**Background**

Contract sprayers and growers treat small, wet or steep fields that a tractor can't enter. A specialist maker of crop-protection equipment, selling through farm dealers who also do the repairs, needs a crop-spraying quadcopter that one operator can run all day. It plans 5,000 a year.

**Goals**

- Carry 20 kg (20 litres) of liquid.
- Spray at least 6 l/min over a swath of at least 4 m, with the drop size set from the ground station.
- Don't drip when the spray is off.
- Let one person renew liquid and battery without tools. Liquid is mixed away from the aircraft.
- Hover for at least 7 minutes on a charge with a full load.
- Give a peak lift of at least 1.5 times the loaded weight.

**Constraints**

- Use the pack that the dealers' chargers serve: 48.1 V, 18 Ah, 6.5 kg, 136 × 150 × 216 mm high, with its contacts underneath, a handle on top and a steel strike for a catch in the lid's edge. The aircraft is rated at 5.7 kW.
- Stowed for transport, fit a pickup bed: 1,600 × 1,600 × 650 mm.
- Weigh no more than 33 kg with battery and no liquid, so that two people can lift it.
- Take a landing at three times the loaded weight on two of its supports.
- Work from 0 to 40 °C in pesticide, fertiliser salts and dust, and stand rinsing with a hose.
- Cost no more than 2,600 euros to make, without the pack.
- The maker has a general machine and sheet-metal shop and an assembly hall. Its regular suppliers cover plastics, rubber, composites, castings, forgings, fabrication, finishing and electronics.

# The design

**What 49 kg asks of four rotors**

My mass budget is 25.8 kg with the battery. The pieces, wire and hose add up to about 29.3 kg, so I design for 49.3 kg with liquid: 49.3 × 9.81 / 4 = 121 N a rotor.

Each rotor has a radius of 508 mm. Ideal hover power is √(121³ / (2 × 1.225 × 0.81)) = 940 W, or 3.8 kW for four. Rotors 800 mm across would need 4.8 kW. With 0.6 kW for spraying, that leaves almost nothing of the 5.7 kW for losses. With axes 1,176 mm apart across and 1,200 mm along, the large discs clear each other by 160 mm.

**A lift-out tank, and where it leaves the battery**

A tank carried away to be filled would weigh about 22 kg on its way back, too much for one person at every refill. So liquid is mixed elsewhere, and a pump and hose from the aircraft's kit, not in the model yet, are to bring it to the filler with the tank in place. The tank lifts out only empty, by its moulded handle, for cleaning and repair. Its lower body passes through the frame to a sump, where a spigot enters a socket and a post in it reaches 8 mm up the spigot to open the outlet valve. The socket stands on rubber buffers, so it follows the tank's moulding tolerance. A spring hook holds the tank down.

A pack on the tank's roof would have to come off before the tank and, standing on its contacts, would reach 490 + 216 = 706 mm, over the 650 mm limit. I put it behind, leaning 30° so that it tucks under the tank's rear step. A spring plunger locks it.

The tank is rotationally moulded HDPE with a 3 mm wall. That gives wells and a hollow handle in one piece, with a cheap tool for 5,000 a year.

**A frame around a hole**

The tank takes the middle of the frame, so the arms can't meet there. Two 2 mm aluminium decks, 60 mm apart on channel beams, hold split clamps beside the opening. Carbon plate would be lighter, but the cost target decides for laser-cut 6061.

Folding arms would add four loaded joints. With fixed arms and folded blades the aircraft measures about 1,380 × 1,380 mm, so only the blades fold.

The arms are bought carbon tubes, 40 × 36 mm. With the aluminium sleeves ignored, the worst section is the hose slot under a rear arm: 209 N × 664 mm = 139 N·m. The slotted tube has a section modulus of about 1,550 mm³, so it sees 90 MPa. Key screws set each pod's 2° twist, which helps yaw, and those at the roots stand at different stations left and right so that no arm fits the wrong side.

**Turning the rotors**

A direct-drive outrunner needs no gearbox to seal against spray. I estimate 116 N for 5.7 N·m at 2,050 rpm, and 209 N for 10 N·m at 2,750 rpm. A full load needs 121/116 × 5.7 = 5.9 N·m, slightly over the motor's continuous 5.7 N·m, until the first two litres are gone. That stays open: the stator must be rated for this torque, or the aircraft must lose 2 kg. Two 6002 bearings carry the shaft; 209 N of thrust is small beside the static rating of each, about 2.85 kN.

The blades are moulded in glass-filled nylon. Laid carbon would be stiffer, but cost decides again. At 2,750 rpm (288 rad/s) each pulls with 0.14 kg × 0.245 m × 288² = 2.8 kN. The 6 mm shoulder screw carries this in double shear: 2,800 / 57 mm² = 49 MPa. A disc spring gives the fold about 1 N·m of friction for handling, and rotation pulls the blades straight.

**Liquid out, without a boom**

A 4 m boom would have to fold to stow in 1.6 m. One atomizer under each rotor lets the wash spread the spray. Pressure nozzles tie the drop size to the flow, whereas a spinning disc changes it with speed. At 1.8 l/min and 16,000 rpm a 68 mm disc needs 0.03 kg/s × 1,675 rad/s × 0.034² m² = 0.058 N·m, and its motor gives 0.07.

Diaphragm pumps have valves that powders can hold open. I use four peristaltic pumps, where liquid touches only the tube and its connectors, and a standing roller shuts the line. Each should give about 2.7 ml a turn, or 1.8 l/min at 670 rpm. The gear motor gives 0.35 N·m; the tube's resistance must be measured.

**Keeping water and current apart**

Each delivery hose runs below the frame and enters its arm through the underside slot, so no liquid joint lies in the electronics bay. Foam bungs close the arm roots. The boards are potted and their signal plugs are sealed. Each speed controller sits under its motor in a die-cast case, with fins in the rotor's wash.

Every arm has its own fuse, still 60 A in the model, and a pair of 10 AWG wires. Full lift takes 4 × 10 × 288 / 48.1 = 240 A at the shafts, so at least 240 / 0.9 = 267 A from the battery and 67 A in each arm. There a 60 A fuse could blow and drop the aircraft, so 80 A fuses must replace them before release. The larger one still guards the wires against a short: at 1,000 A their 5.3 mm² of copper warms by about 200 K a second, and the fuse opens in a few hundredths of one.

The battery socket is rated at 150 A, so the flight computer, which has no such limit in the model, must allow full lift for only 3 s in any minute and otherwise hold the current to 150 A. That is 150 × 48.1 = 7.2 kW, enough to hover with a full load. The socket has yet to be proven for those 3 s, and this too holds up the release.

**Standing on stubble**

The moulded nylon legs bolt to the beams through aluminium sleeves, which take the bolts' preload. A welded plate closes each front leg to a box. Three times the weight on two legs is 725 N each, onto 16 mm rubber soles. The pump bracket runs under the socket as a skid, 35 mm above the ground.

**How 5,000 a year are made**

Moulding suits the covers, legs, blades and pump bodies; it asks for even walls, draft and rounded corners. Beams and clamps are sawn from extrusions, so their sections cost no machining. Motor mounts are die-cast. Motor bases and bells are forged, then turned all over. Brackets are cut and bent. Motor windings, magnets, bearings, gear motors, radars and the flight computer are bought.

**Building and repairing it**

The lower deck comes first, with beams, cradle, pumps and boards. The wired arms are laid in their open clamps and the upper deck closes the frame. Legs, motors, pods and propellers follow, then tank and battery. A dealer opens one pod to reach a controller, and also takes off the propeller to reach a motor. The arm's cables part at plugs in the tube's outer end. The clamp at the pod keeps an open split, so its M4 screws stop at 1 N·m.

**Check against the brief**

- Payload, 20 kg: the tank holds 21 litres; lifting it is to be tested.
- Flow, 6 l/min: to be tested; 7.2 estimated.
- Swath, 4 m: to be tested.
- Drop size from the ground: to be tested; it is set by the disc's speed.
- No drips: to be tested; the hose beyond the pump stays full.
- One person, no tools: not shown until the kit's pump and hose are chosen and tried; the filler cap and the battery's catch work by hand, and with the tank filled in place the heaviest lift is the 6.5 kg pack.
- Hover, 7 minutes: to be tested; with a tenth lost in motors and controllers, 60 min/h × 0.866 kWh / (5.2 / 0.9 + 0.6 kW) = 8 minutes to empty.
- Rated power, 5.7 kW: missed with a full load, by my estimates; 4 × 5.9 N·m × 219 rad/s = 5.2 kW at the shafts and 0.6 kW for spraying make 5.8 kW before motor losses.
- Peak lift, 1.5 times weight: to be tested, for 3 s and with the battery socket; 209/121 = 1.7 estimated.
- Dealers' pack: it fits the cradle as drawn, with 0.5 mm at front and rear; whether that covers the tolerances of the bends and the pack's case has to be worked out.
- Stowed size: met, about 1,380 × 1,380 × 550 mm.
- Mass, 33 kg: met by the estimate of 29.3 kg, though 3.5 kg over my own budget. Aluminium decks, nylon blades and potted cases are the price of low cost and sealing.
- Landing: to be tested, legs first; how far legs and soles give under 725 N, against the skid's 35 mm, must be calculated before that.
- Temperature, chemicals and rinsing: to be tested.
- Cost: not costed, which must be done before release; the kit's pump and hose, which the model leaves out, add to it. Aluminium decks, moulded blades and the rotationally moulded tank serve it.

The weak spots are the blades' strength and fatigue life in wet nylon, the motors' torque and power with a full tank, the low skid, the battery socket at 267 / 150 = 1.8 times its rating in full lift, and the battery's own switch as the only stop outside the flight computer.

Besides the open points above, three needs are still missed, and the model has nothing for them yet; all three hold up its release too:

1. Size the blade roots for wet nylon's fatigue strength, and prove soaked blades by guarded overspeed and endurance runs. If they fail, carbon must replace nylon, at a higher cost.
2. Add a radio stop that cuts the speed controllers without the flight computer. The receiver's place, a stop line through every arm and what a lost signal does have to be worked out.
3. Ask the buyer: a rating of 5.2 / 0.9 + 0.6 = 6.4 kW, or 4 kg less aircraft at a higher price?

design.py (build123d, millimetres) builds the pieces and their assembly, and ends with product, the parts list, where each made piece names the folder of its shop programs. Its other words: bodies: what moves as one, the first standing still; joins: how the copies of a body hold; joints: a tree, each at 0 in the pose drawn; order: each copy with the way it comes from, and how far; show: about six seconds of the product at work; limbs: a latch, tab or flap that bends as part of its piece; carries: the load of its use; yearly: how many are made in a year; spec: the ratings, loads, sizes and flows of such a product; drives: what moves each axis; tools: tool points with their payload; balances: it walks, flies, swims or balances; harnesses: wires and cables with their ends, holds and runs, cut to length. Part 1 of 4:

FILE: design.py
"""Crop-spraying quadcopter with a 20 litre drop-in tank. The nose points to -x and the left side to -y."""
import functools
import math

from build123d import *


# Layout
ROTOR_X, ROTOR_Y, ARM_Z = 600, 588, 285
FRONT_SWEEP, REAR_SWEEP = 52, 35  # arms, from the long axis
FRONT_REACH, REAR_REACH = 615, 780  # rotor axis to the tube's inner end
POD_TWIST = 2  # about the arm, to help yaw
CORNERS = [("front left", -1, -1, 123), ("front right", -1, 1, 83), ("rear right", 1, 1, 130), ("rear left", 1, -1, 55)]  # name, end, side, propeller angle
DRAFT = 1.5
SHELL = 2
COVE, BOSS_COVE, ROOT_COVE = SHELL / 2, 0.8, 0.5  # inside corners of mouldings: between walls, beside a boss and at its root

# Frame
DECK_T, FRAME_GAP, FRAME_Y = 2, 60, 160
FLOOR_Z, CEILING_Z = ARM_Z - FRAME_GAP / 2, ARM_Z + FRAME_GAP / 2
BELOW_Z, ABOVE_Z = FLOOR_Z - DECK_T, CEILING_Z + DECK_T
TUBE_D, TUBE_BORE, TUBE_SETBACK = 40, 36, 40

# Tank: 21 litres under its roof
TANK_WALL, TANK_R, TANK_SEAT_Z, SUMP_Z = 3, 12, 328, 86
TANK_SIDE = [(-268, 404), (-268, 424), (-142, 490), (216, 490), (216, 445), (198, 408), (150, TANK_SEAT_Z), (-82, TANK_SEAT_Z)]
TANK_SECTION = [(TANK_SEAT_Z, 179), (406, 186), (464, 143), (490, 58)]  # height, half width
TANK_PLAN = [(-272, 70), (-110, 188), (108, 188), (218, 48)]
TANK_FACETS = [((-270, 64, 423), (-104, 188, 410), (-142, 96, 484))]
TANK_STEP_X, TANK_STEP_Z = 120, 402
BELLY_FRONT, BELLY_REAR, BELLY_Y, BELLY_Z = -124, 84, 100, 228
SUMP_FRONT, SUMP_REAR, SUMP_Y = -12, 73, 81
CHUTE_X, CHUTE_Z, CHUTE_SLOPE, LINER_PLAY, LINER_LIP, LINER_BOTTOM = -14, 221, 32, 1, 4, 249  # the belly's floor slopes with the chute
TANK_DIMPLE, TANK_POCKET = (-53, 364), (-24, 18, 362, 382)  # in x and z
CATCH_X, CATCH_W, CATCH_T, CATCH_REACH, CATCH_OPEN = -3, 32, 2.5, 5, 9
HANDLE_SIDE = [(-214, 440), (-120, 540), (8, 540), (20, 510), (20, 440)]
HANDLE_Y, HANDLE_EYE = 19, (-116, -6, 519)  # half width; front, rear and top of the hand hole
FILLER_X, FILLER_D, FILLER_TOP, FILLER_MOUTH, NECK_PITCH = 160, 94, 534, 78, 6
NECK_THREAD_Z, NECK_TURNS, NECK_CREST, CAP_CREST, CAP_BORE = -17, 2, 99.6, 95.6, 101.2  # 2 mm of flank, 0.8 of play at each crest
THREAD_LAND, THREAD_FLANK, CAP_GROOVE, CAP_SPARE = 1.6, 15, 2.4, 30  # the cap can turn 30 degrees further as its gasket settles
SENSOR_X, SENSOR_D, SENSOR_TOP = 58, 56, 532
SENSOR_MOUTH, SENSOR_CREST, SENSOR_THREAD_Z = 24, 60, -15  # canister thread S60 x 6
OUTLET_X, OUTLET_MOUTH, OUTLET_Z, OUTLET_TOP, OUTLET_THREAD = 30, 30, 82, 94, 24
CAP_D, CAP_H, CAP_WALL, CAP_RIBS, CAP_DIMPLES = 106, 25, 3, 24, 6
GASKET_FREE, GASKET_T, VENT_STEM = 2.4, 1.6, 4

# Nose
CANOPY_PLAN = [(-493, 47), (-405, 120), (-250, 138), (-180, 138)]
CANOPY_RIDGE = [(-490, 46, 317), (-380, 62, 385), (-266, 65, 421)]
CANOPY_CHINE = [(-405, 118, 314), (-250, 130, 357)]
CANOPY_TRIM = [(-500, 309), (-404, 308), (-398, 245), (-352, 245), (-320, 333), (-252, 352), (-218, 381), (-271, 402), (-271, 430), (-500, 430)]
CANOPY_BOSSES = [(x, s * 52, z) for x, z in ((-372, 366), (-292, 391)) for s in (-1, 1)]
HOOD_PLAN = [(-400, 76), (-372, 106), (-262, 112), (-170, 159), (-76, 159)]
HOOD_SIDE = [(-410, 300), (-410, 412), (-272.6, 412), (-272, 401), (-70, 319), (-70, 300)]
HOOD_DRAFT, HOOD_SINK = 2, 3.5  # under the canopy's skin
HOOD_COVE, HOOD_HOLE = 1.5, 3.8  # the deck's holes take up the moulding's shrinkage
HOOD_NOTCH = [(-202, 316), (-199, 334), (-184, 334), (-148, 316)]  # in x and z, each side
HOOD_BOSSES = [(x, s * y) for x, y in ((-318, 96), (-150, 132)) for s in (-1, 1)]
TRAY_RIM, TRAY_FLOOR, TRAY_TOP = [(-486, 43), (-402, 112), (-300, 121)], [(-438, 42), (-394, 106), (-300, 117)], 307
TRAY_REAR = -309
RADAR_SCREWS = [(-396, s * 28) for s in (-1, 1)]
TRAY_SCREWS = [(-356, s * 92) for s in (-1, 1)]

# Legs: outlines in the plane of the beam that carries each, from its middle
LEG_DEPTH, LEG_BEVEL, LEG_WALL, LEG_RIB, LEG_PAD = 26, 6, {-1: 3.2, 1: 2.6}, 1.6, 4
LEG_COVE = 1.3
LEG_BACK, LEG_PEGS, LEG_PEG_D = {-1: 3, 1: 0}, [(-16, -8), (-210, -223)], 3  # a welded plate closes each front leg to a box
LEG_GRIP, LIMITER_D = {end: back + LEG_PAD for end, back in LEG_BACK.items()}, 8  # sleeves take the bolts' preload
FOOT_AT, FOOT_W, FOOT_SOLE, FOOT_H = {-1: (-219, -269), 1: (213, -274.3)}, 26, 16, 35  # the sole cushions a landing
FOOT_ENDS = {end: [(u + FOOT_W / 2, v + 22), (u + FOOT_W / 2, v), (u - FOOT_W / 2, v), (u - FOOT_W / 2, v + 22)] for end, (u, v) in FOOT_AT.items()}
FRONT_LEG = [(50, -27), (-2, -27), (-62, -75), (-145, -91), (-182, -173), *FOOT_ENDS[-1], (-212, -175), (-184, -75), (-142, -43), (-88, -43), (-74, -31), (-74, 26), (50, 26)]
REAR_LEG = [(-32, -28), (-36, 76), (-20, 90), (70, 64), (118, -14), (168, -118), *FOOT_ENDS[1], (126, -134), (74, -68)]
LEG_BOLTS = {-1: [(u, v) for u in (-44, 34) for v in (-11, 11)], 1: [(u, v) for u in (0, 78) for v in (-14, 14)]}
LEG_RIBS = {-1: [(-16, -8, 90, 90), (-70, -54, 110, 56), (-116, -62, 60, 56), (-162, -82, 150, 56), (-182, -131, 20, 56), (-198, -177, 160, 44), (-210, -223, 20, 44)],
            1: [(39, 10, 90, 150), (98, -44, 55, 90), (120, -92, 170, 80), (154, -142, 35, 70), (176, -188, 175, 60), (196, -226, 35, 50)]}  # place, slope, length
RTK_U, RTK_PITCH, RTK_V, RTK_LEAD = -2, 20, 58, (-10, 44)
RTK_SCREWS = [(RTK_U + s * RTK_PITCH / 2, RTK_V) for s in (-1, 1)]
RTK_SHELF_V, RTK_OUT, RTK_D, RTK_H, RTK_BRACKET_W, RTK_BRACKET_T = 94, 46, 28, 46, 32, 3

# Pod, about the crossing of arm and rotor axes; +x is outboard
POD_UPPER = [(66, 0), (65, 21), (52, 32), (50.5, 88)]  # radius, height
POD_LOWER = [(66, 0), (65, -22), (32, -60)]
POD_FLOOR, POD_FLAT = POD_LOWER[-1][1], 61
NECK = [(38.5, 0), (37.5, 19), (22, 29.5)]  # half width, height
NECK_END = [(25, 0), (24.4, 12), (8.9, 22.5)]
NECK_FROM, NECK_TO, NECK_TIP, ARM_HOLE = -30, -90, -98, TUBE_D + 0.4
NECK_SCREWS = [(-64, s * 29) for s in (-1, 1)]
BUMPER_SCREW_R, BUMPER_SCREW_ANGLE = 57, 30
BUMPER_PLAN, BUMPER_BOTTOM, BUMPER_TOP, BUMPER_TAB = [(38, 62), (68, 59), (79, 34), (84, 0)], -8, 14, 2.5
BUMPER_BORE = 2 * POD_UPPER[0][0] + 0.4
GATE_NOTCH = [(BUMPER_BOTTOM, 5), (3, 4)]  # height and half width; in the bumper's inner wall, over the gates of both shells
LENS_W, LENS_FROM, LENS_TO, WINDOW_W, WINDOW_H = 44, -7, 20, 34, 14
POD_VENTS = [s * angle for angle in (43, 52, 61, 70) for s in (-1, 1)]
HOSE_D, HOSE_BORE, FEED_X = 8, 5, -24
ATOMIZER_SCREW_R, ATOMIZER_SCREW_ANGLES = 20, (0, 120, 240)
SADDLE_EAR, CAP_EAR = 9, -7
BOSS_CORED_TO = 22  # the upper shell's screw bosses are hollow up to their roots

# Blade, about its folding bolt: station, leading edge, trailing edge, pitch angle, thickness, camber
BLADE = [(18, 14, -14, 0, 5.6, 0), (34, 18, -21, 5, 5.6, 1), (52, 22, -33, 12, 5.6, 2.3), (72, 26, -50, 16, 5.6, 3.8), (95, 29, -58, 17, 5.6, 4.7), (125, 30, -57, 16, 5.5, 4.9),
         (165, 29, -52, 14.5, 5.3, 4.6), (215, 28, -46, 12.5, 5, 4.2), (275, 25, -39, 10.5, 4.5, 3.6), (335, 22, -33, 9, 4, 3.1), (390, 20, -28, 8, 3.4, 2.7),
         (430, 18, -24, 7.5, 3, 2.3), (452, 16, -22, 7, 2.6, 2), (466, 10, -21, 7, 2, 1.5)]
BLADE_ROOT_D, BLADE_ROOT_R, BLADE_ROOT_T, BLADE_LAND, FOLD_R = 32, 13, 8, 0.9, 42
BLADE_SWINGS = [(-3, 5), (1, -8), (5, 1), (3, 3)]
BUSH_D, BUSH_BORE, SHOULDER_D, SHOULDER_L, SHOULDER_THREAD = 10, 6.1, 6, 20, (-22.4, -29.5)
FOLD_WASHER_D, FOLD_WASHER_T, THRUST_T, DISC_SPRING, DISC_SPRING_FITTED = 28, 0.8, 0.5, (20, 10.2, 0.5, 1.15), 0.7  # 250 N give 1 N m of friction

PITCH = {2: 0.4, 3: 0.5, 4: 0.7, 5: 0.8, 6: 1, 8: 1.25}
UP, DOWN = (0, 0, 1), (0, 0, -1)
EDGE, BOND = 0.5, 0.4  # lead-in chamfer; play of a glued seat

# Decks and beams
DECK_WAIST = [(-300, 113), (-296, 137), (-237, 184), (-218, FRAME_Y), (-68, FRAME_Y), (-62, 170), (0, 214), (43, 153)]
UPPER_DECK = [(-404, 74), (-374, 108), *DECK_WAIST, (56, 146), (256, 103.5), (256, 77), (148, 77)]
LOWER_DECK = [(-426, 40), (-388, 100), (-340, 109), *DECK_WAIST[:-1], (42, 161.5), (258, 115.5), (300, 84)]
BELLY_WINDOW, BATTERY_WINDOW, SERVICE_WINDOW = (-126, 86, 102), (112, 282, 77), (-254, -156, 72)  # front, rear, half width
BEAM_WEB, BEAM_FLANGE, BEAM_W, BEAM_SCREW_LINE = 2.5, 5, 14, 8
SIDE_BEAM_X, SIDE_BEAM_L, SIDE_BEAM_SCREWS = -140, 140, (-64, -8, 40)
TAIL_AT, TAIL_YAW, TAIL_SPLAY, TAIL_BEAM_L, TAIL_BEAM_SCREWS = (158, 131), 12, 11, 192, (-88, -28, 28, 88)
CROSS_BEAM_X, CROSS_BEAM_L, CROSS_BEAM_SCREWS = (-132, 88), 160, (-50, 50)
TANK_PADS = [(x, s * 118) for x in (-64, 14, 98) for s in (-1, 1)]
DECK_GROMMETS = [(-182, 0, 40), (-166, -40, 20), (-166, 40, 20), (180, 98, 20)]  # place, hole
UPPER_GROMMETS = [(128, s * 104) for s in (-1, 1)]
TIES = {"aft": (56, 111, 180), "waist": (-108, 118, 188), "fore": (-198, 48, 208), "hose": (-196, 96, 170)}  # place and heading on the right side

# Arms, from the tube's inner end
SLEEVE_D, SLEEVE_L = 44, {-1: 72, 1: 236}
CLAMP_L, CLAMP_W, CLAMP_WALL, CLAMP_SPLIT, CLAMP_PLAY, CLAMP_BOLT_Y = 70, 65, 2.2, 0.5, 0.02, 27.5
CLAMP_BOLTS = [(CLAMP_L / 2 + a * 23, b * CLAMP_BOLT_Y) for a in (-1, 1) for b in (-1, 1)]
ROOT_KEY_AT = {-1: 35, 1: 52}  # left and right, so that no arm fits the wrong side
COLLAR_D, COLLAR_L, COLLARS_AT = 56, 16, (80, 228)
HOSE_SLOT_AT, HOSE_SLOT_L, HOSE_SLOT_W = 132, 44, 13
AERIAL_D, AERIAL_L, AERIAL_HEX, SMA_D = 13, 88, 2, 6.35
BUNG_L, BUNG_BORE, BUNG_Z = 16, 10, -9

# Motor mount and speed controller
MOUNT_TOP, MOUNT_T, MOUNT_D, MOUNT_HOLE, SADDLE_FROM, SADDLE_Y, SADDLE_WALL, SADDLE_SPLIT = 27, 5, 64, 47, -88, 34.5, 3.5, 1
MOTOR_BOLT_R, SADDLE_BOLTS = 29, [(x, s * 28.5) for x in (-81, -51) for s in (-1, 1)]
POD_KEY_X, POD_KEY_Z, CAP_T, MOUNT_REACH = -66, 24, 4, 54.4
BULKHEAD = [(SADDLE_EAR, 32), (MOUNT_TOP, 21.5)]  # height, half width: it spreads onto the clamp's ears
ESC_POSTS = [(x, s * y) for x, y in ((-27, 42), (21, 45)) for s in (-1, 1)]
ESC_OUTLINE, ESC_EAR_Z, ESC_STANDOFF, BOARD_T = [(-24, 10), (-34, 14), (-34, 46), (-24, 53), (24, 53), (30, 47), (44, 22)], 20, 25, 1.6
ESC_Z = ESC_EAR_Z - ESC_STANDOFF - BOARD_T
ESC_POWER_PADS, ESC_PHASE_PADS, ESC_LEAD_PADS = [(-16, -6), (-16, 6)], [(38, y) for y in (-18, 0, 18)], (-30, 22)
ESC_CANS, CAN_D, BRIDGE_X, BRIDGE_PITCH = [(x, s * y) for x in (-19.5, -8.5) for y in (17.5, 28.5) for s in (-1, 1)], 10, 26, 23
CASE_WALL, CASE_FLOOR, CASE_RIM, PAD_T, PAD_W, PAD_Y = 1.5, -9, 1.5, 0.5, 15, 34
FIN_FROM, FIN_PITCH, FINS = 12, 6.6, [(45, -39)] * 4 + [(40, -35), (36, -33)]  # from the middle out: end and tip
FIN_WINDOW = (33, 58, 22.5)  # the fins stand in it, in the rotor's wash

# Rotor motor, from the underside of its base
BEARING_BORE, BEARING_D, BEARING_W, BEARING_RACE, BEARING_PRESS, BEARINGS_Z = 15, 32, 9, 20.4, 0.02, (6, 39)  # 6002 in an N7 seat
BASE_D, BASE_TUBE, BASE_H, BASE_FLANGE, BASE_RIM, BASE_WAIST = 92, 40, 48, 8, 3, 28
BASE_VENTS, BASE_VENT_R, BASE_VENT_D, BEARING_CAP_R, BEARING_CAP_D, BEARING_CAP_T = 16, 39, 8, 19.5, 46, 1
STATOR_D, STATOR_Z, STATOR_H, STATOR_TEETH, COIL_END = 82, 16, 25, 24, 4
MAGNET_BORE, POLES = 83, 28
BELL_D, FLUX_BORE, FLUX_Z, BELL_SKIRT, BELL_SEAT, BELL_TOP, BELL_WEB, PROP_SEAT, PROP_BOSS = 93, 89, 13, 44, 50, 63, 3, 73, 40
BELL_VENTS, BELL_VENT_R, BELL_VENT_D, PROP_BOLT_R = 12, 30, 9, 15
SHAFT_HEAD, SHAFT_HEAD_H, SHAFT_END, SHAFT_PRESS, SHIM_T, BELL_SPACER_D = 18, 6, 2, 0.04, 0.5, 20
CIRCLIP_T, CIRCLIP_GROOVE, CIRCLIP_SLOT = 1, 14.3, 1.1  # DIN 471, 15 mm
HUB_T, HUB_D, HUB_END_D, HUB_PILOT = 4, 44, 30, 18.2
ROOT_FACE = BLADE_ROOT_T / 2 + FOLD_WASHER_T
HUB_GAP = 2 * ROOT_FACE + THRUST_T + DISC_SPRING_FITTED

# Atomizer, in the pod's frame
ATOMIZER_D, ATOMIZER_FLOOR, ATOMIZER_COVER_D = 34, -104, 70
ATOMIZER_VENT, ATOMIZER_SILL = 90, 3  # angle and foot of the openings between the posts: the rotor's wash cools the motor, and water runs out
NIPPLE_D, NIPPLE_BORE, NIPPLE_L, BARB_D, BARB_CONE = HOSE_BORE + 0.4, 3.2, 12, HOSE_BORE + 1.4, 4
FEED_RING, FEED_RING_H, FEED_WALL, FEED_HOLES, FEED_HOLE_D, FEED_HOLE_R = (11.3, 18.5), 7, 1.5, 8, 1.5, 13.8  # spreads the liquid round the disc's hub
SPIN_MOTOR_D, SPIN_MOTOR_L, SPIN_BOSS, SPIN_SHAFT, SPIN_FLAT, SPIN_SHAFT_L, SPIN_SCREWS = 28, 41, 9, 4, 1.5, 13, [(0, -8), (0, 8)]
DISC_D, DISC_RIBS, DISC_Z = 68, 36, ATOMIZER_FLOOR - SPIN_SHAFT_L

# Pumps and manifold
BRACKET_T, PUMP_FACE_X, SHELF_Z, BRACKET_FRONT, SHELF_END, SHELF_Y = 3, -47, 38, -84, 84, 38  # the shelf is a skid under the manifold
BRACKET_EDGE = [(BELOW_Z, 138), (200, 138), (150, 66), (100, 66), (66, SHELF_Y), (SHELF_Z - BRACKET_T, SHELF_Y)]  # height, half width
BRACKET_NOTCH = (236, BELLY_Y + 3)  # its edge backs the chute
BRACKET_SCREWS = [(-72, s * y) for y in (112, 130) for s in (-1, 1)]
BRACKET_PORT, BRACKET_PORT_D = (94, 188), 21
STAY_W, STAY_X, STAY_Z, STAY_TAB, STAY_EDGE = 30, -151, 84, 13, 6.5
PUMP_Y, PUMP_Z = 36, {-1: 128, 1: 188}
TRACK_R, PUMP_WALL, PUMP_FLOOR, PUMP_H, PUMP_END, PUMP_COVE = 22, 2.5, 3, 27, 30, 0.8
PUMP_TUBE_D, PUMP_TUBE_BORE, ROLLER_D, ROLLER_R, ROLLER_PIN, ROLLER_PIN_L, CHEEK_D, CHEEK_T, CHEEK_GAP = 11.2, 6.4, 12, 12.1, 4, 20, 37, 3, 17  # the rollers press the two walls by 19%
PUMP_MID, PUMP_PORT_Y, BARB_L, BARB_NECK, ROLLER_L = (PUMP_FLOOR + PUMP_H) / 2, TRACK_R - PUMP_TUBE_D / 2, 15, 7, CHEEK_GAP - 0.4
ROLLER_BEARING_D, ROLLER_BEARING_W, ROLLER_WAIST, ROLLER_PRESS = 9, 4, 7.5, 0.06  # 684
PUMP_LID_SCREWS = [(-19.5, -19.5), (-19.5, 19.5), (PUMP_END + 5, 0)]
GEAR_D, GEAR_L, GEAR_BOSS, GEAR_BOLT_R, GEAR_SHAFT, GEAR_FLAT = 32, 66, 16, 13, 6, 2.5
SPIGOT_D, SPIGOT_Z, SPIGOT_RING, SPIGOT_RING_Z, POPPET_Z, VALVE_SEAL_T, VALVE_HEX = 16, 52, (13, 2), 56, 60, 1.6, 4
MANIFOLD_Z, MANIFOLD_H, MANIFOLD_D, MANIFOLD_EAR, MANIFOLD_PORT_X, MANIFOLD_PORT_Y = 47.5, 19.5, 21, 27, 5.5, 24
BUFFER, EAR_T = 15, 2.4  # on two buffers the manifold follows the spigot by 2.5 mm each way
EAR_Z = SHELF_Z + BUFFER
FUNNEL_D, FUNNEL_H = 34, 6

# Battery, from the middle of its underside
BATTERY_EDGE, BATTERY_LEAN, BATTERY_L, BATTERY_W, BATTERY_H = (191, 385), 30, 136, 150, 216  # front top edge in x and z
HANDLE_POSTS, PACK_SCREWS = [(52, s * 46) for s in (-1, 1)], [(x, s * 62) for x in (-55, 0) for s in (-1, 1)]
CRADLE_T, CRADLE_W, CRADLE_FRONT, CRADLE_REAR, CRADLE_PLAY = 2, 130, 86, 300, 0.5
CUSHIONS, CUSHION_FREE, CUSHION_T, SKID_AT = [(0, s * 55) for s in (-1, 1)], 4.5, 3, 54  # foam presses the pack against its latch
RAMP_W, RAMP_SLIT, RAMP_RISE, RAMP_L, RAMP_ANGLE = 26, 3, 12, 34, 30  # a tongue of the cradle's rear wall leads the pack in
CRADLE_SCREWS, TERRAIN_SCREWS = [(291, s * 54) for s in (-1, 1)], [(291, s * 26) for s in (-1, 1)]
SOCKET_SCREWS, SOCKET_WINDOW, SOCKET_H, SOCKET_PLAY = [(10, -32), (10, 32)], 42, 16, 1.5
CONTACTS, CONTACT_TIP = {7: [(4, -14), (4, 14)], 2: [(24, y) for y in (-7, 0, 7)]}, 28  # power and data pins by diameter
BOOT_L, BOOT_W, BOOT_H, BOOT_LEADS = 30, 24, 20, (-5, 5)  # the leads are moulded in
GUIDE_X, GUIDE_L, GUIDE_H, GUIDE_W, GUIDE_T, GUIDE_FLARE, GUIDE_SCREWS, LATCH_UP = 220, 36, 76, 20, 4, 26, [(13, -10), (13, 10)], 58
LATCH_D, LATCH_PITCH, LATCH_PIN, LATCH_TRAVEL, LATCH_THREAD, LATCH_HEX, LATCH_KNOB = 12, 1.5, 6, 6, 20, 7, 25
PACK_CHAMFER, STRIKE_L, STRIKE_W = 4, 20, 8  # a square-edged steel strike in the lid's edge bears on the plunger's pin

# Avionics
BOARD_FRONT, POWER_REAR, SPRAY_REAR, BOARD_Y, POWER_T = -360, -268, -286, 74, 2
BOARD_POSTS = [(x, s * 68) for x in (-354, -304) for s in (-1, 1)]
LOW_STANDOFF, HIGH_STANDOFF = 10, 25
POWER_Z = FLOOR_Z + LOW_STANDOFF
SPRAY_Z = POWER_Z + POWER_T + HIGH_STANDOFF
TERMINALS, TERMINAL_W, TERMINAL_H, LUG_T = [(-284, -11), (-284, 11)], 13, 7, 1.5
TERMINAL_PINS, TERMINAL_HOLE = [(2.54 * i, 2.54 * j) for i in range(-2, 3) for j in range(-2, 3)], 1.45
ARM_POWER_Y, ARM_FUSE_X, FEED_PLUG_Y, RADAR_PLUG_Y, POWER_CANS = {-1: 59, 1: 34}, -315, -36, -56, [(x, y) for x in (-340, -322) for y in (-14, 0, 14)]
M8_D, M8_L, M8_BODY, M8_AXIS, M8_PITCH = 8, 5, 11, 7, 13
BOARD_PORTS = ["front left arm", "rear left arm", "front left pump", "rear left pump", "flight computer", "terrain radar", "battery", "rear right pump", "front right pump", "rear right arm", "front right arm"]
RESIN_SKIN, RESIN_UNDER, LOW_PARTS = 1.5, 3, 4.2
VOLTS, HOVER_AMPS, SPIN_AMPS = 48.1, 28, 2.6  # a rotor with a full tank; an atomizer at full flow
COMPUTER_X, COMPUTER_L, COMPUTER_W, COMPUTER_H = -310, 70, 76, 26
DAMPER, DAMPER_NECK = 15, 8  # the computer rings at 16 Hz, under the rotors' 26 to 46 turns a second
DAMPERS = [(COMPUTER_X + a * 44, b * 28) for a in (-1, 1) for b in (-1, 1)]
COAX_X, COAX_Y, COAX_Z, RADAR_BACK = COMPUTER_X + COMPUTER_L / 2 + 6, (6, 18), 14, -404


# Places

HEADINGS = [side * (REAR_SWEEP if end > 0 else 180 - FRONT_SWEEP) for _, end, side, _ in CORNERS]
ARMS = [Pos(end * ROTOR_X, side * ROTOR_Y, ARM_Z) * Rot(0, 0, heading) for heading, (_, end, side, _) in zip(HEADINGS, CORNERS)]
ROOTS = [arm * Pos(-(REAR_REACH if end > 0 else FRONT_REACH), 0, 0) for arm, (_, end, _, _) in zip(ARMS, CORNERS)]
PODS = [arm * Rot(-end * side * POD_TWIST, 0, 0) for arm, (_, end, side, _) in zip(ARMS, CORNERS)]
ROTORS = [pod * Rot(0, 0, angle - heading) for pod, heading, (*_, angle) in zip(PODS, HEADINGS, CORNERS)]
MOTORS = [pod * Pos(0, 0, MOUNT_TOP) for pod in PODS]
BELLS = [rotor * Pos(0, 0, MOUNT_TOP) for rotor in ROTORS]
HUBS = [bell * Pos(0, 0, PROP_SEAT) for bell in BELLS]
FOLDS = [hub * Rot(0, 0, 180 * n) * Pos(FOLD_R, 0, HUB_T + ROOT_FACE) * Rot(0, 0, swings[n]) for hub, swings in zip(HUBS, BLADE_SWINGS) for n in (0, 1)]
PUMPS = [Plane((PUMP_FACE_X, side * PUMP_Y, PUMP_Z[end]), (0, side, 0), (1, 0, 0)).location for _, end, side, _ in CORNERS]
SIDE_BEAMS = [Pos(SIDE_BEAM_X, side * FRAME_Y, ARM_Z) * Rot(0, 0, 90 + side * 90) for side in (-1, 1)]
TAIL_BEAMS = [Pos(TAIL_AT[0], side * TAIL_AT[1], ARM_Z) * Rot(0, 0, 90 + side * (90 - TAIL_YAW)) for side in (-1, 1)]
CROSS_BEAMS = [Pos(x, 0, ARM_Z) * Rot(0, 0, -math.copysign(90, x)) for x in CROSS_BEAM_X]
LEGS = {-1: [beam * Rot(90, 0, 0) for beam in SIDE_BEAMS], 1: [beam * Rot(90 - TAIL_SPLAY, 0, 0) for beam in TAIL_BEAMS]}
RTK_BRACKETS = [leg * Pos(-side * RTK_U, RTK_SHELF_V, -RTK_BRACKET_T / 2) * Rot(TAIL_SPLAY - 90, 0, 0) * Rot(0, 0, -90) for leg, side in zip(LEGS[1], (-1, 1))]
BATTERY = Pos(BATTERY_EDGE[0], 0, BATTERY_EDGE[1]) * Rot(0, BATTERY_LEAN, 0) * Pos(BATTERY_L / 2, 0, -BATTERY_H)
CRADLE = BATTERY * Pos(0, 0, -CUSHION_T)
GUIDES = [Pos(GUIDE_X, side * (BATTERY_W / 2 + CRADLE_PLAY), ABOVE_Z) * Rot(0, 0, side * 90) for side in (-1, 1)]
LATCH = GUIDES[0] * Pos(LATCH_THREAD, 0, LATCH_UP) * Rot(0, 90, 0)
BRIDGES = {(name, side): Pos(x, side * y, 0) * Rot(0, 0, side * heading) for name, (x, y, heading) in TIES.items() for side in (-1, 1)}
PORTS = {**{name: Pos(SPRAY_REAR, (k - len(BOARD_PORTS) // 2) * M8_PITCH, SPRAY_Z + BOARD_T) for k, name in enumerate(BOARD_PORTS)},
         "obstacle radar": Pos(BOARD_FRONT, RADAR_PLUG_Y, SPRAY_Z + BOARD_T) * Rot(0, 0, 180)}
CHUTE = Plane(Pos(CHUTE_X, 0, CHUTE_Z) * Rot(0, CHUTE_SLOPE, 0))
CATCH = Plane.YZ.offset(CATCH_X).location
THREAD_START = Rot(0, 0, 90)  # off the tank's parting
FLIP = Rot(180, 0, 0)


def point(place, x=0, y=0, z=0):
    return [round(v, 3) for v in (place * Pos(x, y, z)).position]


def way(place, x=0, y=0, z=0):
    return [round(v, 6) for v in ((place * Pos(x, y, z)).position - place.position).normalized()]


def polar(r, angle):
    return r * math.cos(math.radians(angle)), r * math.sin(math.radians(angle))


def lean(height, angle=DRAFT):
    return abs(height) * math.tan(math.radians(angle))


def mirrored(half):
    """A closed outline from its points on one side of the first axis."""
    return [*half, *((u, -v) for u, v in reversed(half) if v)]


def inset(points, by):
    """The outline with every side moved inward."""
    corners = [Vector(*p) for p in points]
    sides = list(zip(corners, corners[1:] + corners[:1]))
    turn = math.copysign(1, sum(a.cross(b).Z for a, b in sides))
    normals = [Vector(0, 0, turn).cross(b - a).normalized() for a, b in sides]
    return [tuple(p + (m + n) * by / (1 + m.dot(n)))[:2] for p, m, n in zip(corners, normals[-1:] + normals, normals)]


def rectangle(u0, u1, v0, v1):
    return [(u0, v0), (u1, v0), (u1, v1), (u0, v1)]


def outline(points, plane=Plane.XY, r=0):
    with BuildSketch(plane) as sketch:
        Polygon(*points, align=None)
        if r:
            fillet(sketch.vertices(), r)
    return sketch.sketch


def level(z):
    return Plane.XY.offset(z)


def turned(profile, mode=Mode.ADD):
    """Revolves an outline of radii and heights about z."""
    revolve(outline(profile, Plane.XZ), Axis.Z, mode=mode)


def slab(points, z0, z1, r=0, mode=Mode.ADD):
    extrude(outline(points, level(z0), r), z1 - z0, dir=(0, 0, 1), mode=mode)


def drafted(points, z0, z1, r=0, angle=DRAFT, plane=Plane.XY, mode=Mode.ADD):
    """A prism that narrows from z0 to z1."""
    loft([outline(points, plane.offset(z0), r), outline(inset(points, lean(z1 - z0, angle)), plane.offset(z1), r)], ruled=True, mode=mode)


def posts(points, d, z0, z1, angle=0, plane=Plane.XY, mode=Mode.ADD):
    """Round bosses of diameter d at z0, which widen toward z1 by the draft angle."""
    radii = (d / 2, d / 2 + lean(z1 - z0, angle))[::1 if z1 > z0 else -1]
    with Locations(*(plane.location * Pos(p[0], p[1], (z0 + z1) / 2) for p in points)):
        if angle:
            Cone(*radii, abs(z1 - z0), mode=mode)
        else:
            Cylinder(d / 2, abs(z1 - z0), mode=mode)


def bores(points, d, z0, z1, angle=0, plane=Plane.XY):
    posts(points, d, z0, z1, angle, plane, Mode.SUBTRACT)


def facet(corners, sink=0):
    """Cuts away what lies above a plane through three corners, on both sides of the aircraft."""
    for side in (1, -1):
        a, b, c = (Vector(x, side * y, z) for x, y, z in corners)
        normal = (b - a).cross(c - a)
        split(bisect_by=Plane(a, z_dir=normal * math.copysign(1, normal.Z)).offset(-sink), keep=Keep.BOTTOM)


def creases(part, rims=(), angle=10):
    """The edges at which two faces meet at more than this angle, but for those at the heights of open rims."""
    normals = {}
    for face in part.faces():
        for edge in face.edges():
            normals.setdefault(edge, []).append(face.normal_at(edge @ 0.5))
    return ShapeList(edge for edge, sides in normals.items() if sides[0].get_angle(sides[-1]) > angle and all(abs((edge @ 0.5).Z - z) > 0.01 for z in rims))


def hole(at, along, d, depth, **more):
    return {"at": list(at), "along": list(along), "d": d, "depth": depth, **more}


def tapped(at, along, size, depth, blind=False, pitch=None):
    pitch = pitch or PITCH[size]
    return hole(at, along, round(size - pitch, 2), depth + 3 * pitch * blind, tap=size, tap_depth=depth, pitch=pitch, blind=blind)


def drilled(holes):
    """Cuts a table of drilled and tapped holes."""
    for h in holes:
        plane = Plane(tuple(h["at"]), z_dir=tuple(h["along"]))
        bores([(0, 0)], h.get("tap", h.get("ream", h["d"])), -0.01, h.get("tap_depth", h["depth"]) + 0.01, plane=plane)
        if h.get("blind"):
            bores([(0, 0)], h["d"], 0, h["depth"], plane=plane)


def strip(line, t, width):
    """Bends a strip along a middle line in x and z, with an inner radius of one thickness."""
    with BuildSketch(Plane.XZ) as edge:
        with BuildLine():
            ends = []
            for side in (-1, 1):
                corners = [Vector(*p) for p in line]
                normals = [Vector(0, 0, side).cross(b - a).normalized() for a, b in zip(corners, corners[1:])]
                face = [p + (m + n) * t / 2 / (1 + m.dot(n)) for p, m, n in zip(corners, normals[:1] + normals, normals + normals[-1:])]
                FilletPolyline(*face, radius=[t if side * m.cross(n).Z > 0 else 2 * t for m, n in zip(normals, normals[1:])])
                ends.append((face[0], face[-1]))
            for a, b in zip(*ends):
                Line(a, b)
        make_face()
    extrude(edge.sketch, width / 2, both=True)


def hexagon(across):
    return [polar(across / math.sqrt(3), 60 * k) for k in range(6)]


def ring(outer, inner, z0, z1, edge=0):
    with BuildPart() as part:
        posts([(0, 0)], outer, z0, z1)
        if inner:
            bores([(0, 0)], inner, z0, z1)
        if edge:
            chamfer(part.edges().filter_by(GeomType.CIRCLE), edge)
    return part.part


# Tank

def tank_back(sink):
    """The faceted upper body, stepped at the rear over the battery."""
    with BuildPart() as back:
        extrude(outline(inset(TANK_SIDE, TANK_R), Plane.XZ), 200, both=True)
        extrude(outline(inset(mirrored(TANK_SECTION), TANK_R), Plane.ZY), 300, both=True, mode=Mode.INTERSECT)
        slab(inset(mirrored(TANK_PLAN), TANK_R), 300, 500, mode=Mode.INTERSECT)
        for corners in TANK_FACETS:
            facet(corners, TANK_R)
        offset(amount=TANK_R - sink, kind=Kind.ARC)
        extrude(outline(inset(rectangle(TANK_STEP_X, 300, 280, TANK_STEP_Z), -sink), Plane.XZ, TANK_R + sink), 200, both=True, mode=Mode.SUBTRACT)
        fillet(back.edges(Select.NEW), 7 - sink)
    return back.part


def tank_flank(z):
    """The tank's half width below its shoulder."""
    (z0, y0), (z1, y1) = TANK_SECTION[:2]
    return y0 + (y1 - y0) * (z - z0) / (z1 - z0)


def tank_well(front, rear, half_width, top, bottom, sink, floor=None):
    with BuildPart() as well:
        drafted(inset(rectangle(front, rear, -half_width, half_width), TANK_R), top, bottom + TANK_R)
        if floor:
            split(bisect_by=floor.offset(TANK_R), keep=Keep.TOP)
        offset(amount=TANK_R - sink, kind=Kind.ARC)
    return well.part


def tank_handle(sink):
    front, rear, top = HANDLE_EYE
    with BuildPart() as handle:
        extrude(outline(inset(HANDLE_SIDE, sink), Plane.XZ, TANK_R - sink), HANDLE_Y - sink, both=True)
        extrude(outline(inset(rectangle(front, rear, 466, top), -sink), Plane.XZ, 9 + sink), HANDLE_Y, both=True, mode=Mode.SUBTRACT)
        fillet(handle.faces().filter_by(Axis.Y).edges(), 7 - sink)
    return handle.part


def tank_neck(x, d, top, sink):
    with BuildPart() as neck:
        posts([(x, 0)], d - 2 * sink, 450, top - sink)
        fillet(neck.edges().filter_by(GeomType.CIRCLE), 5 - sink)
    return neck.part


def neck_thread(crest, root, z, turns=1, land=THREAD_LAND):
    """A trapezoidal thread, turn by turn from the height z."""
    foot = land / 2 + lean((crest - root) / 2, THREAD_FLANK)
    with BuildPart() as ridge:
        with BuildLine() as helix:
            Helix(NECK_PITCH, NECK_PITCH, crest / 2, (0, 0, z))
        turn = sweep(outline([(d / 2, z + h) for d, h in mirrored([(root, foot), (crest, land / 2)])], Plane.XZ), helix.line, is_frenet=True)
        for k in range(1, turns):
            add(Pos(0, 0, k * NECK_PITCH) * turn)
    return ridge.part


def tank_pocket(sink):
    """The latch hooks on its floor."""
    with BuildPart() as pocket:
        flank = tank_flank(TANK_POCKET[2])
        drafted(inset(rectangle(*TANK_POCKET), -sink), CATCH_REACH + 2 + sink - flank, -flank - 10, 3 + sink, -DRAFT, Plane.XZ)
        fillet(pocket.faces().sort_by(Axis.Y)[0].edges(), 1 + sink)
    return pocket.part


@functools.cache
def tank_body(sink=0):
    lobes = [tank_well(BELLY_FRONT, BELLY_REAR, BELLY_Y, TANK_SEAT_Z + 40, BELLY_Z, sink, CHUTE.offset(2)), tank_well(SUMP_FRONT, SUMP_REAR, SUMP_Y, BELLY_Z + 20, SUMP_Z, sink), tank_handle(sink),
             tank_neck(FILLER_X, FILLER_D, FILLER_TOP, sink), tank_neck(SENSOR_X, SENSOR_D, SENSOR_TOP, sink)]
    with BuildPart() as body:
        add(tank_back(sink))
        for lobe in lobes:
            add(lobe)
            fillet(body.edges(Select.NEW), 1 + sink)
        add(tank_pocket(sink), mode=Mode.SUBTRACT)
        if not sink:
            x, z = TANK_DIMPLE
            with Locations(*((x, side * (tank_flank(z) + 20), z) for side in (-1, 1))):
                Sphere(20.7, mode=Mode.SUBTRACT)
            add(Pos(FILLER_X, 0, FILLER_TOP) * THREAD_START * neck_thread(NECK_CREST, FILLER_D - 2, NECK_THREAD_Z, NECK_TURNS))
            add(Pos(SENSOR_X, 0, SENSOR_TOP) * THREAD_START * neck_thread(SENSOR_CREST, SENSOR_D - 2, SENSOR_THREAD_Z))
    return body.part


def make_tank():
    with BuildPart() as tank:
        add(tank_body())
        add(tank_body(TANK_WALL), mode=Mode.SUBTRACT)
        for x, d, z in ((FILLER_X, FILLER_MOUTH, FILLER_TOP), (SENSOR_X, SENSOR_MOUTH, SENSOR_TOP), (OUTLET_X, OUTLET_MOUTH, SUMP_Z)):
            bores([(x, 0)], d, z - 5, z + 5)
    return tank.part


CAP_TOP, CAP_RELIEF, CAP_RELIEF_END = GASKET_T + CAP_WALL, -0.5, GASKET_T - 0.4
CAP_RIM, CAP_RECESS = CAP_TOP - CAP_H, CAP_BORE + 0.2
BLUNT_START = 2.8  # half a counterbore, so deep, takes the feather edge off the thread's first turn
CAP_GROOVE_Z = NECK_THREAD_Z + (CAP_GROOVE - THREAD_LAND) / 2 + lean((CAP_BORE - NECK_CREST) / 2, THREAD_FLANK) - 0.1  # its lower flank bears on the neck's thread


def cap_moulding():
    with BuildPart() as cap:
        posts([(0, 0)], CAP_D - 1, CAP_RIM, CAP_TOP, -0.6)
        fillet(cap.edges().sort_by(Axis.Z)[-1], 3)
        posts([polar(CAP_D / 2 - 1.2, 360 * k / CAP_RIBS) for k in range(CAP_RIBS)], 3.4, CAP_RIM, CAP_TOP - 4, -1)
        bores([(0, 0)], CAP_CREST, GASKET_T, CAP_RIM, 0.5)
        with BuildPart(mode=Mode.SUBTRACT):
            posts([(0, 0)], CAP_RECESS, CAP_RIM + BLUNT_START, CAP_RIM, 1)
            drafted(window(0, CAP_D, CAP_D), CAP_RIM + BLUNT_START, CAP_RIM, angle=-DRAFT, mode=Mode.INTERSECT)
        bores([(0, 0)], VENT_STEM, GASKET_T, CAP_TOP)
        bores([polar(4.6, 120 * k) for k in range(3)], 2, GASKET_T, CAP_TOP)  # air enters under the vent's lip
        bores([polar(24, 360 * k / CAP_DIMPLES) for k in range(CAP_DIMPLES)], 9, CAP_TOP - 0.8, CAP_TOP, 30)
    return cap.part


def make_filler_cap():
    with BuildPart() as cap:
        add(cap_moulding())
        bores([(0, 0)], CAP_RECESS, CAP_RELIEF, CAP_RELIEF_END)  # keeps the gasket
        for k in range(-1, NECK_TURNS):
            add(THREAD_START * Rot(0, 0, CAP_SPARE) * neck_thread(CAP_BORE, CAP_CREST - 1, CAP_GROOVE_Z + (k + CAP_SPARE / 360) * NECK_PITCH, land=CAP_GROOVE), mode=Mode.SUBTRACT)
    return cap.part


LINER_TRIM = [(-200, 200), (CHUTE_X, 200), (CHUTE_X, CHUTE_Z + 1), (CHUTE_X + 30, LINER_BOTTOM), (200, LINER_BOTTOM), (200, ABOVE_Z + SHELL), (-200, ABOVE_Z + SHELL)]


def liner_body(grow):
    return tank_well(BELLY_FRONT, BELLY_REAR, BELLY_Y, TANK_SEAT_Z + 40, SUMP_Z, -LINER_PLAY - grow, CHUTE.offset(LINER_PLAY))


def make_tank_liner():
    """Lines the decks' windows, takes the tank's side loads, and leads its spigot over the pumps."""
    with BuildPart() as liner:
        add(liner_body(SHELL))
        slab(inset(window(*BELLY_WINDOW), -LINER_LIP), ABOVE_Z, ABOVE_Z + SHELL, TANK_R + LINER_LIP)
        posts(deck_screws(1)[-2:], 18, ABOVE_Z, ABOVE_Z + SHELL)
        add(liner_body(0), mode=Mode.SUBTRACT)
        extrude(outline(LINER_TRIM, Plane.XZ), 150, both=True, mode=Mode.INTERSECT)
        bores(deck_screws(1)[-2:], 4.5, ABOVE_Z, ABOVE_Z + SHELL)
    return liner.part


CATCH_Y, CATCH_HOOK_Z = tank_flank(TANK_POCKET[2]) + 1.5 + CATCH_T / 2, TANK_POCKET[2] + 0.5 + CATCH_T / 2
CATCH_SCREWS = [point(ROOTS[2], x)[:2] for x in ROOT_KEY_AT.values()]


def catch_pins():
    with BuildPart() as pins:
        posts([(y, x - CATCH_X) for x, y in CATCH_SCREWS], 5.4, -ABOVE_Z - CATCH_T - 0.5, 40 - ABOVE_Z, 0.5, Plane.XZ)
    return pins.part


def make_tank_latch():
    """A spring hook with a lead-in and a finger tab; x points to the right and y up."""
    foot, tip = ABOVE_Z + CATCH_T / 2, CATCH_Y - CATCH_REACH - 1.5
    line = [(CATCH_SCREWS[0][1] - 6, foot), (CATCH_Y, foot), (CATCH_Y, CATCH_HOOK_Z), (tip, CATCH_HOOK_Z), (tip + 1, CATCH_HOOK_Z + 6), (CATCH_Y + 8, CATCH_HOOK_Z + 28)]
    with BuildSketch() as section:
        for a, b in zip(line, line[1:]):
            SlotCenterPoint((Vector(a) + Vector(b)) / 2, b, CATCH_T)
        fillet(section.vertices().sort_by_distance((CATCH_Y - CATCH_T / 2, foot + CATCH_T / 2))[0], 2)
    with BuildPart() as latch:
        extrude(section.sketch, CATCH_W / 2, both=True, taper=0.5)
        add(catch_pins(), mode=Mode.SUBTRACT)
    return latch.part


# Nose

def nose_facets(sink):
    tip, crown, brow = CANOPY_RIDGE
    for corners in ((tip, crown, (tip[0], 0, tip[2])), (crown, brow, (brow[0], 0, brow[2])), (tip, crown, CANOPY_CHINE[0]), (crown, brow, CANOPY_CHINE[1])):
        facet(corners, sink)


@functools.cache
def canopy_body(sink=0):
    with BuildPart() as body:
        drafted(inset(mirrored(CANOPY_PLAN), 5), 230, 440, angle=2)
        nose_facets(5)
        offset(amount=5 - sink, kind=Kind.ARC)
    return body.part


def make_canopy():
    with BuildPart() as canopy:
        for x, y, z in CANOPY_BOSSES:
            posts([(x, y)], 6.4, z, z + 26, 1)
            bores([(x, y)], 2.4, z, z + 26, -0.5)
        add(canopy_body(SHELL / 2), mode=Mode.INTERSECT)
        add(canopy_body() - canopy_body(SHELL))
        extrude(outline(CANOPY_TRIM, Plane.XZ), 150, both=True, mode=Mode.INTERSECT)
    return canopy.part


def hood_wedge(sink, skirt=0):
    drafted(inset(mirrored(HOOD_PLAN), sink - lean(skirt, HOOD_DRAFT)), ABOVE_Z - skirt, 425, angle=HOOD_DRAFT)
    extrude(outline(inset(HOOD_SIDE, sink), Plane.XZ), 170, both=True, mode=Mode.INTERSECT)
    nose_facets(HOOD_SINK + sink)


def hood_recesses(sink):
    """For the tank's liner and the canopy's bosses."""
    with BuildPart() as recesses:
        drafted(inset(rectangle(BELLY_FRONT, 0, -BELLY_Y, BELLY_Y), -3 - LINER_LIP - sink), ABOVE_Z, 400, TANK_R + sink, -2)
        for x, y, z in CANOPY_BOSSES:
            posts([(x, y)], 8 + 2 * sink, z - sink, z + 30, 2)
    return recesses.part


@functools.cache
def hood_body():
    with BuildPart() as body:
        hood_wedge(0)
        add(hood_recesses(0), mode=Mode.SUBTRACT)
    return body.part


@functools.cache
def hood_room():
    with BuildPart() as room:
        hood_wedge(SHELL + HOOD_COVE, SHELL)
        offset(amount=HOOD_COVE, kind=Kind.ARC)
        split(bisect_by=level(ABOVE_Z))
        add(hood_recesses(SHELL), mode=Mode.SUBTRACT)
        fillet(room.edges(Select.NEW).filter_by_position(Axis.Z, ABOVE_Z + 0.1, 425), COVE)
        bores(HOOD_BOSSES, 7.5, ABOVE_Z, 390, 0.6)
        fillet(room.edges(Select.NEW).filter_by_position(Axis.Z, ABOVE_Z + 0.1, 425), COVE)
    return room.part


def make_hood():
    with BuildPart() as hood:
        add(hood_body() - hood_room())
        extrude(outline(HOOD_NOTCH, Plane.XZ), 170, both=True, mode=Mode.SUBTRACT)
        for x, y, z in CANOPY_BOSSES:
            bores([(x, y)], 3.4, z - SHELL, z)
        with BuildPart(mode=Mode.SUBTRACT):
            hood_wedge(SHELL)
            posts(HOOD_BOSSES, 4, ABOVE_Z, 390, -0.5, mode=Mode.INTERSECT)  # M3 heat-set inserts
    return hood.part


@functools.cache
def tray_body(sink=0):
    with BuildPart() as body:
        loft([outline(inset(mirrored(plan), 1.15 * sink), level(z), 5 - sink) for plan, z in ((TRAY_FLOOR, BELOW_Z - SHELL), (TRAY_RIM, TRAY_TOP))], ruled=True)
        slab(rectangle(-500, TRAY_REAR, -130, 130), BELOW_Z - SHELL + sink, TRAY_TOP, mode=Mode.INTERSECT)
    return body.part


def make_nose_tray():
    with BuildPart() as tray:
        add(tray_body())
        add(tray_body(SHELL), mode=Mode.SUBTRACT)
        fillet(tray.edges().group_by(Axis.Z)[1].sort_by(Axis.X)[:-1], COVE)
        bores(RADAR_SCREWS + TRAY_SCREWS, 4.5, BELOW_Z - SHELL, BELOW_Z)
        bores(BOARD_POSTS[:2] + HOOD_BOSSES[:2], 9, BELOW_Z - SHELL, BELOW_Z)
    return tray.part


# Legs

def leg_blank(end, sink=0):
    points, shoulder, back = FRONT_LEG if end < 0 else REAR_LEG, LEG_DEPTH - LEG_BEVEL - 0.4 * sink, LEG_BACK[end]
    steps = ((back, sink), (shoulder, sink + lean(shoulder - back)), (LEG_DEPTH - sink, LEG_BEVEL + 0.4 * sink))
    loft([outline(inset(points, by), level(depth), 5 - sink) for depth, by in steps], ruled=True)


@functools.cache
def leg_body(end):
    """A left leg's outside, with the wells of its bolts."""
    with BuildPart() as body:
        leg_blank(end)
        bores(LEG_BOLTS[end], 11, LEG_GRIP[end], LEG_DEPTH, 1)
    return body.part


def leg_bays(end):
    """The rooms between a leg's walls, ribs and bosses, rounded in every corner."""
    with BuildPart() as bays:
        leg_blank(end, LEG_WALL[end])
        for u, v, slope, length in LEG_RIBS[end]:
            along = Plane(Pos(u, v) * Rot(0, 0, slope))
            drafted(rectangle(-length / 2, length / 2, -LEG_RIB / 2, LEG_RIB / 2), 0, LEG_DEPTH, angle=-0.6, plane=along, mode=Mode.SUBTRACT)
        bores(*((RTK_SCREWS, 7) if end > 0 else (LEG_PEGS, LEG_PEG_D)), 0, LEG_DEPTH, 0.6)
        fillet(creases(bays.part, [LEG_BACK[end]]), LEG_COVE)
        bores(LEG_BOLTS[end], 11 + 2 * LEG_WALL[end], 0, LEG_DEPTH, 1)
        fillet(creases(bays.part, [LEG_BACK[end]]), LEG_COVE)
    return bays.part

def leg(end):
    with BuildPart() as blade:
        add(leg_body(end) - leg_bays(end))
        bores(LEG_BOLTS[end], LIMITER_D + 0.1, LEG_GRIP[end], LEG_BACK[end], 0.6)
        if end > 0:
            bores(RTK_SCREWS, 2.8, 0, LEG_DEPTH - LEG_WALL[end], -0.5)
            bores([RTK_LEAD], 12, LEG_DEPTH - LEG_WALL[end], LEG_DEPTH)  # for the antenna's lead
        else:
            posts(LEG_PEGS, LEG_PEG_D, 0.5, LEG_BACK[end], 0.6)
    return blade.part


def make_leg_back():
    """The same on both faces, so that it serves either hand."""
    half = LEG_BACK[-1] / 2
    with BuildPart() as back:
        slab(FRONT_LEG, -half, half, 5)
        bores(LEG_BOLTS[-1], LIMITER_D + 0.2, -half, half)
        bores(LEG_PEGS, LEG_PEG_D + 0.3, -half, half)
    return back.part


def other_hand(part, about=Plane.YZ):
    with BuildPart() as twin:
        add(mirror(part, about, mode=Mode.PRIVATE))
    return twin.part


@functools.cache
def make_front_leg_left():
    return leg(-1)


def make_front_leg_right():
    return other_hand(make_front_leg_left())


@functools.cache
def make_rear_leg_left():
    return leg(1)


def make_rear_leg_right():
    return other_hand(make_rear_leg_left())


def make_foot():
    socket = rectangle(-FOOT_W / 2, FOOT_W / 2, -LEG_DEPTH / 2, LEG_DEPTH / 2)
    with BuildPart() as foot:
        drafted(inset(socket, -3.5), FOOT_H, 0, 5)
        fillet(foot.edges().group_by(Axis.Z)[0], 3)
        slab(socket, FOOT_SOLE, FOOT_H, mode=Mode.SUBTRACT)
    return foot.part


# Pod

BUMPER_SCREWS = [polar(BUMPER_SCREW_R, s * BUMPER_SCREW_ANGLE) for s in (-1, 1)]
POD_BOSSES = [(NECK_SCREWS, SADDLE_EAR), (BUMPER_SCREWS, BUMPER_BOTTOM + BUMPER_TAB)]  # with the height of their feet
ATOMIZER_SCREWS = [polar(ATOMIZER_SCREW_R, angle) for angle in ATOMIZER_SCREW_ANGLES]


def pod_neck(side, sink):
    sections = []
    for x, shape in ((NECK_FROM, NECK), (NECK_TO + 0.6 * sink, NECK), (NECK_TIP + sink, NECK_END)):
        points = mirrored([(-side * 4, shape[0][0] + 0.2), *((side * z, y) for y, z in shape[1:])])
        sections.append(outline(inset(points, sink if shape is NECK else 0.6 * sink), Plane.ZY.offset(-x)))
    with BuildPart() as neck:
        loft(sections, ruled=True)
        if sink:
            fillet(creases(neck.part, [-side * 4]).filter_by_position(Axis.X, NECK_TIP, NECK_FROM - 1), COVE)
    return neck.part


def pod_drum(side, sink):
    half = POD_UPPER if side > 0 else POD_LOWER
    rim = [(half[0][0] + 0.2, -side * 4.2), *half[1:]]
    profile = inset([*rim, *((-r, z) for r, z in reversed(rim))], sink)[:len(rim)]
    if side > 0:
        profile[-1] = (profile[-1][0], half[-1][1])
    with BuildPart() as drum:
        with BuildSketch(Plane.XZ) as section:
            Polygon((0, profile[0][1]), *profile, (0, profile[-1][1]), align=None)
            for corner, radius in zip(profile[1:-1], (6 - sink, COVE + sink)):
                fillet(section.vertices().sort_by_distance(corner)[0], radius)
        revolve(axis=Axis.Z)
        drafted(rectangle(-80, 80, sink - POD_FLAT - lean(5), POD_FLAT + lean(5) - sink), -side * 5, side * 90, mode=Mode.INTERSECT)
    return drum.part


@functools.cache
def pod_body(side, sink=0):
    """The pod above (1) or below (-1) its seam: a round body with two flats, and a neck over the arm clamp. Sunk by a wall, it is the room inside."""
    with BuildPart() as body:
        add(pod_drum(side, sink + COVE if sink else 0))
        if sink:
            offset(amount=COVE, kind=Kind.ARC)
        add(pod_neck(side, sink))
        if side < 0 and not sink:
            fillet(body.edges(Select.NEW).sort_by(Axis.Z)[:3], COVE)  # under the neck
        split(bisect_by=Plane.XY, keep=Keep.TOP if side > 0 else Keep.BOTTOM)
    return body.part


def arm_hole():
    posts([(0, 0)], ARM_HOLE, NECK_TIP - 1, NECK_TO + 2, plane=Plane.YZ, mode=Mode.SUBTRACT)


WINDOW = mirrored([(0, WINDOW_W / 2 + 1), (WINDOW_H, WINDOW_W / 2)])  # in z and x


def make_pod_top():
    with BuildPart() as room:
        add(pod_body(1, SHELL))
        for points, foot in POD_BOSSES:
            bores(points, 6.2, foot, 30, 0.6)
            fillet(room.edges(Select.NEW).filter_by_position(Axis.Z, 10, 30), ROOT_COVE)
    with BuildPart() as shell:
        add(pod_body(1) - room.part)
        for points, foot in POD_BOSSES:
            if foot < 0:
                posts(points, 6.2, foot, 0, 0.6)
            bores(points, 2.4, foot, BOSS_CORED_TO, -0.5)
        arm_hole()
        extrude(outline(WINDOW, Plane.ZX), 70, both=True, mode=Mode.SUBTRACT)
    return shell.part


def pod_wells(grow=0):
    """The sunk seats of the four shell screws."""
    with BuildPart() as wells:
        for points, top in ((NECK_SCREWS, CAP_EAR), (BUMPER_SCREWS, BUMPER_BOTTOM)):
            posts(points, 6.4 + 2 * grow, top if grow else top - SHELL, -45, 1)
    return wells.part


def make_pod_bottom():
    with BuildPart() as room:
        add(pod_body(-1, SHELL))
        add(pod_wells(1.5), mode=Mode.SUBTRACT)
        fillet(room.edges(Select.NEW), ROOT_COVE)
    with BuildPart() as shell:
        add(pod_body(-1) - room.part)
        add(pod_wells(), mode=Mode.SUBTRACT)
        bores(NECK_SCREWS + BUMPER_SCREWS, 3.4, -12, 0)
        arm_hole()
        for s in (-1, 1):
            drafted(rectangle(63, 70, -6, 6), 0, BUMPER_BOTTOM, angle=3, plane=Plane.XY.rotated((0, 0, s * BUMPER_SCREW_ANGLE)), mode=Mode.SUBTRACT)
        drafted(window(*FIN_WINDOW), -20, POD_FLOOR, 3, 1, mode=Mode.SUBTRACT)
        for angle in POD_VENTS:
            drafted(rectangle(41, 57, -2.2, 2.2), -26, -54, angle=2, plane=Plane.XY.rotated((0, 0, angle)), mode=Mode.SUBTRACT)
        for points, d in ((ATOMIZER_SCREWS, 3.4), ([(0, 0)], 18), ([(FEED_X, 0)], HOSE_D + 2)):
            bores(points, d, POD_FLOOR, POD_FLOOR + SHELL)
    return shell.part


def make_lamp_lens():
    """Lies on the pod's flat at z = 0, with y upward."""
    with BuildPart() as lens:
        drafted(rectangle(-LENS_W / 2, LENS_W / 2, LENS_FROM, LENS_TO), 0, 1.8, 3, 10)
        drafted(rectangle(0.3 - WINDOW_W / 2, WINDOW_W / 2 - 0.3, 0.4, WINDOW_H - 0.3), 0, -0.8, 1, 3)
    return lens.part


def bumper_body(sink=0):
    plan = mirrored(BUMPER_PLAN)
    steps = ((BUMPER_BOTTOM, sink), (5 - 0.4 * sink, sink + 0.5), (BUMPER_TOP - sink, 8 + 0.4 * sink))
    with BuildPart() as body:
        loft([outline(inset(plan, by), level(z), 6 - sink) for z, by in steps], ruled=True)
        bores([(0, 0)], BUMPER_BORE + 2 * sink, BUMPER_BOTTOM, BUMPER_TOP, 1)
    return body.part


def gate_notch():
    return extrude(outline(mirrored(GATE_NOTCH), Plane.ZY), POD_UPPER[0][0] + 2 * SHELL, dir=(1, 0, 0), mode=Mode.PRIVATE)


def make_bumper():
    with BuildPart() as bumper:
        add(bumper_body())
        add(bumper_body(SHELL), mode=Mode.SUBTRACT)
        add(gate_notch(), mode=Mode.SUBTRACT)
        for s in (-1, 1):
            drafted(rectangle(BUMPER_SCREW_R - 4.5, 68, -5, 5), BUMPER_BOTTOM, BUMPER_BOTTOM + BUMPER_TAB, 1.5, plane=Plane.XY.rotated((0, 0, s * BUMPER_SCREW_ANGLE)))
        bores(BUMPER_SCREWS, 3.4, BUMPER_BOTTOM, BUMPER_BOTTOM + BUMPER_TAB)
    return bumper.part


# Propeller blades

def blade_plane(x, pitch):
    """The plane of a section, with its first axis along the chord."""
    return Plane((x, 0, 0), (0, *polar(1, pitch)), (1, 0, 0))


def aerofoil(x, leading, trailing, pitch, thickness, camber):
    nose, tail = (y / math.cos(math.radians(pitch)) for y in (leading, trailing))
    points = []
    for k in range(-9, 10):
        s = 1 - math.cos(math.radians(10 * k))
        half = thickness * 1.3 * math.sqrt(s) * (1 - s) + BLADE_LAND / 2 * s * s
        points.append((nose + (tail - nose) * s, 4 * camber * s * (1 - s) + math.copysign(half, k)))
    with BuildSketch(blade_plane(x, pitch)) as section:
        with BuildLine():
            Spline(*points)
            Line(points[-1], points[0])
        make_face()
    return section.sketch


@functools.cache
def make_blade_ccw():
    root = rectangle(-BLADE_ROOT_D / 2, 28, -BLADE_ROOT_D / 2, BLADE_ROOT_D / 2)
    with BuildSketch() as pockets:  # between the root's ribs
        add(outline(inset(root, 2.6), r=BLADE_ROOT_R - 2.6))
        Circle(BUSH_D / 2 + 3, mode=Mode.SUBTRACT)
        for angle in (0, 30, 90, 150):
            Rectangle(60, 2, rotation=angle, mode=Mode.SUBTRACT)
    with BuildPart() as blade:
        loft([aerofoil(*row) for row in BLADE])
        for side in (-1, 1):
            drafted(root, 0, side * BLADE_ROOT_T / 2, BLADE_ROOT_R, 1)
            bores([(0, 0)], BUSH_D + 0.15, 0, side * BLADE_ROOT_T / 2, 0.6)
            extrude(level(side * 1.8) * pockets.sketch, BLADE_ROOT_T, dir=(0, 0, side), mode=Mode.SUBTRACT)
    return blade.part


def make_blade_cw():
    return other_hand(make_blade_ccw(), Plane.XZ)


# Frame

def beam_section(splay=0):
    """A channel in y and z whose web leans by the splay."""
    slope, top = math.tan(math.radians(splay)), FRAME_GAP / 2
    half = [(0, top), (BEAM_W, top), (BEAM_W, top - BEAM_FLANGE), (BEAM_WEB + 1, top - BEAM_FLANGE), (BEAM_WEB, top - BEAM_FLANGE - 1)]
    return [(y + slope * z, z) for y, z in (*half, *((y, -z) for y, z in reversed(half)))]


def flange_screws(stations, face, splay=0):
    """Where the upper (1) or lower (-1) deck is screwed to a beam."""
    return [(u, BEAM_SCREW_LINE + face * lean((FRAME_GAP - BEAM_FLANGE) / 2, splay), face * FRAME_GAP / 2) for u in stations]
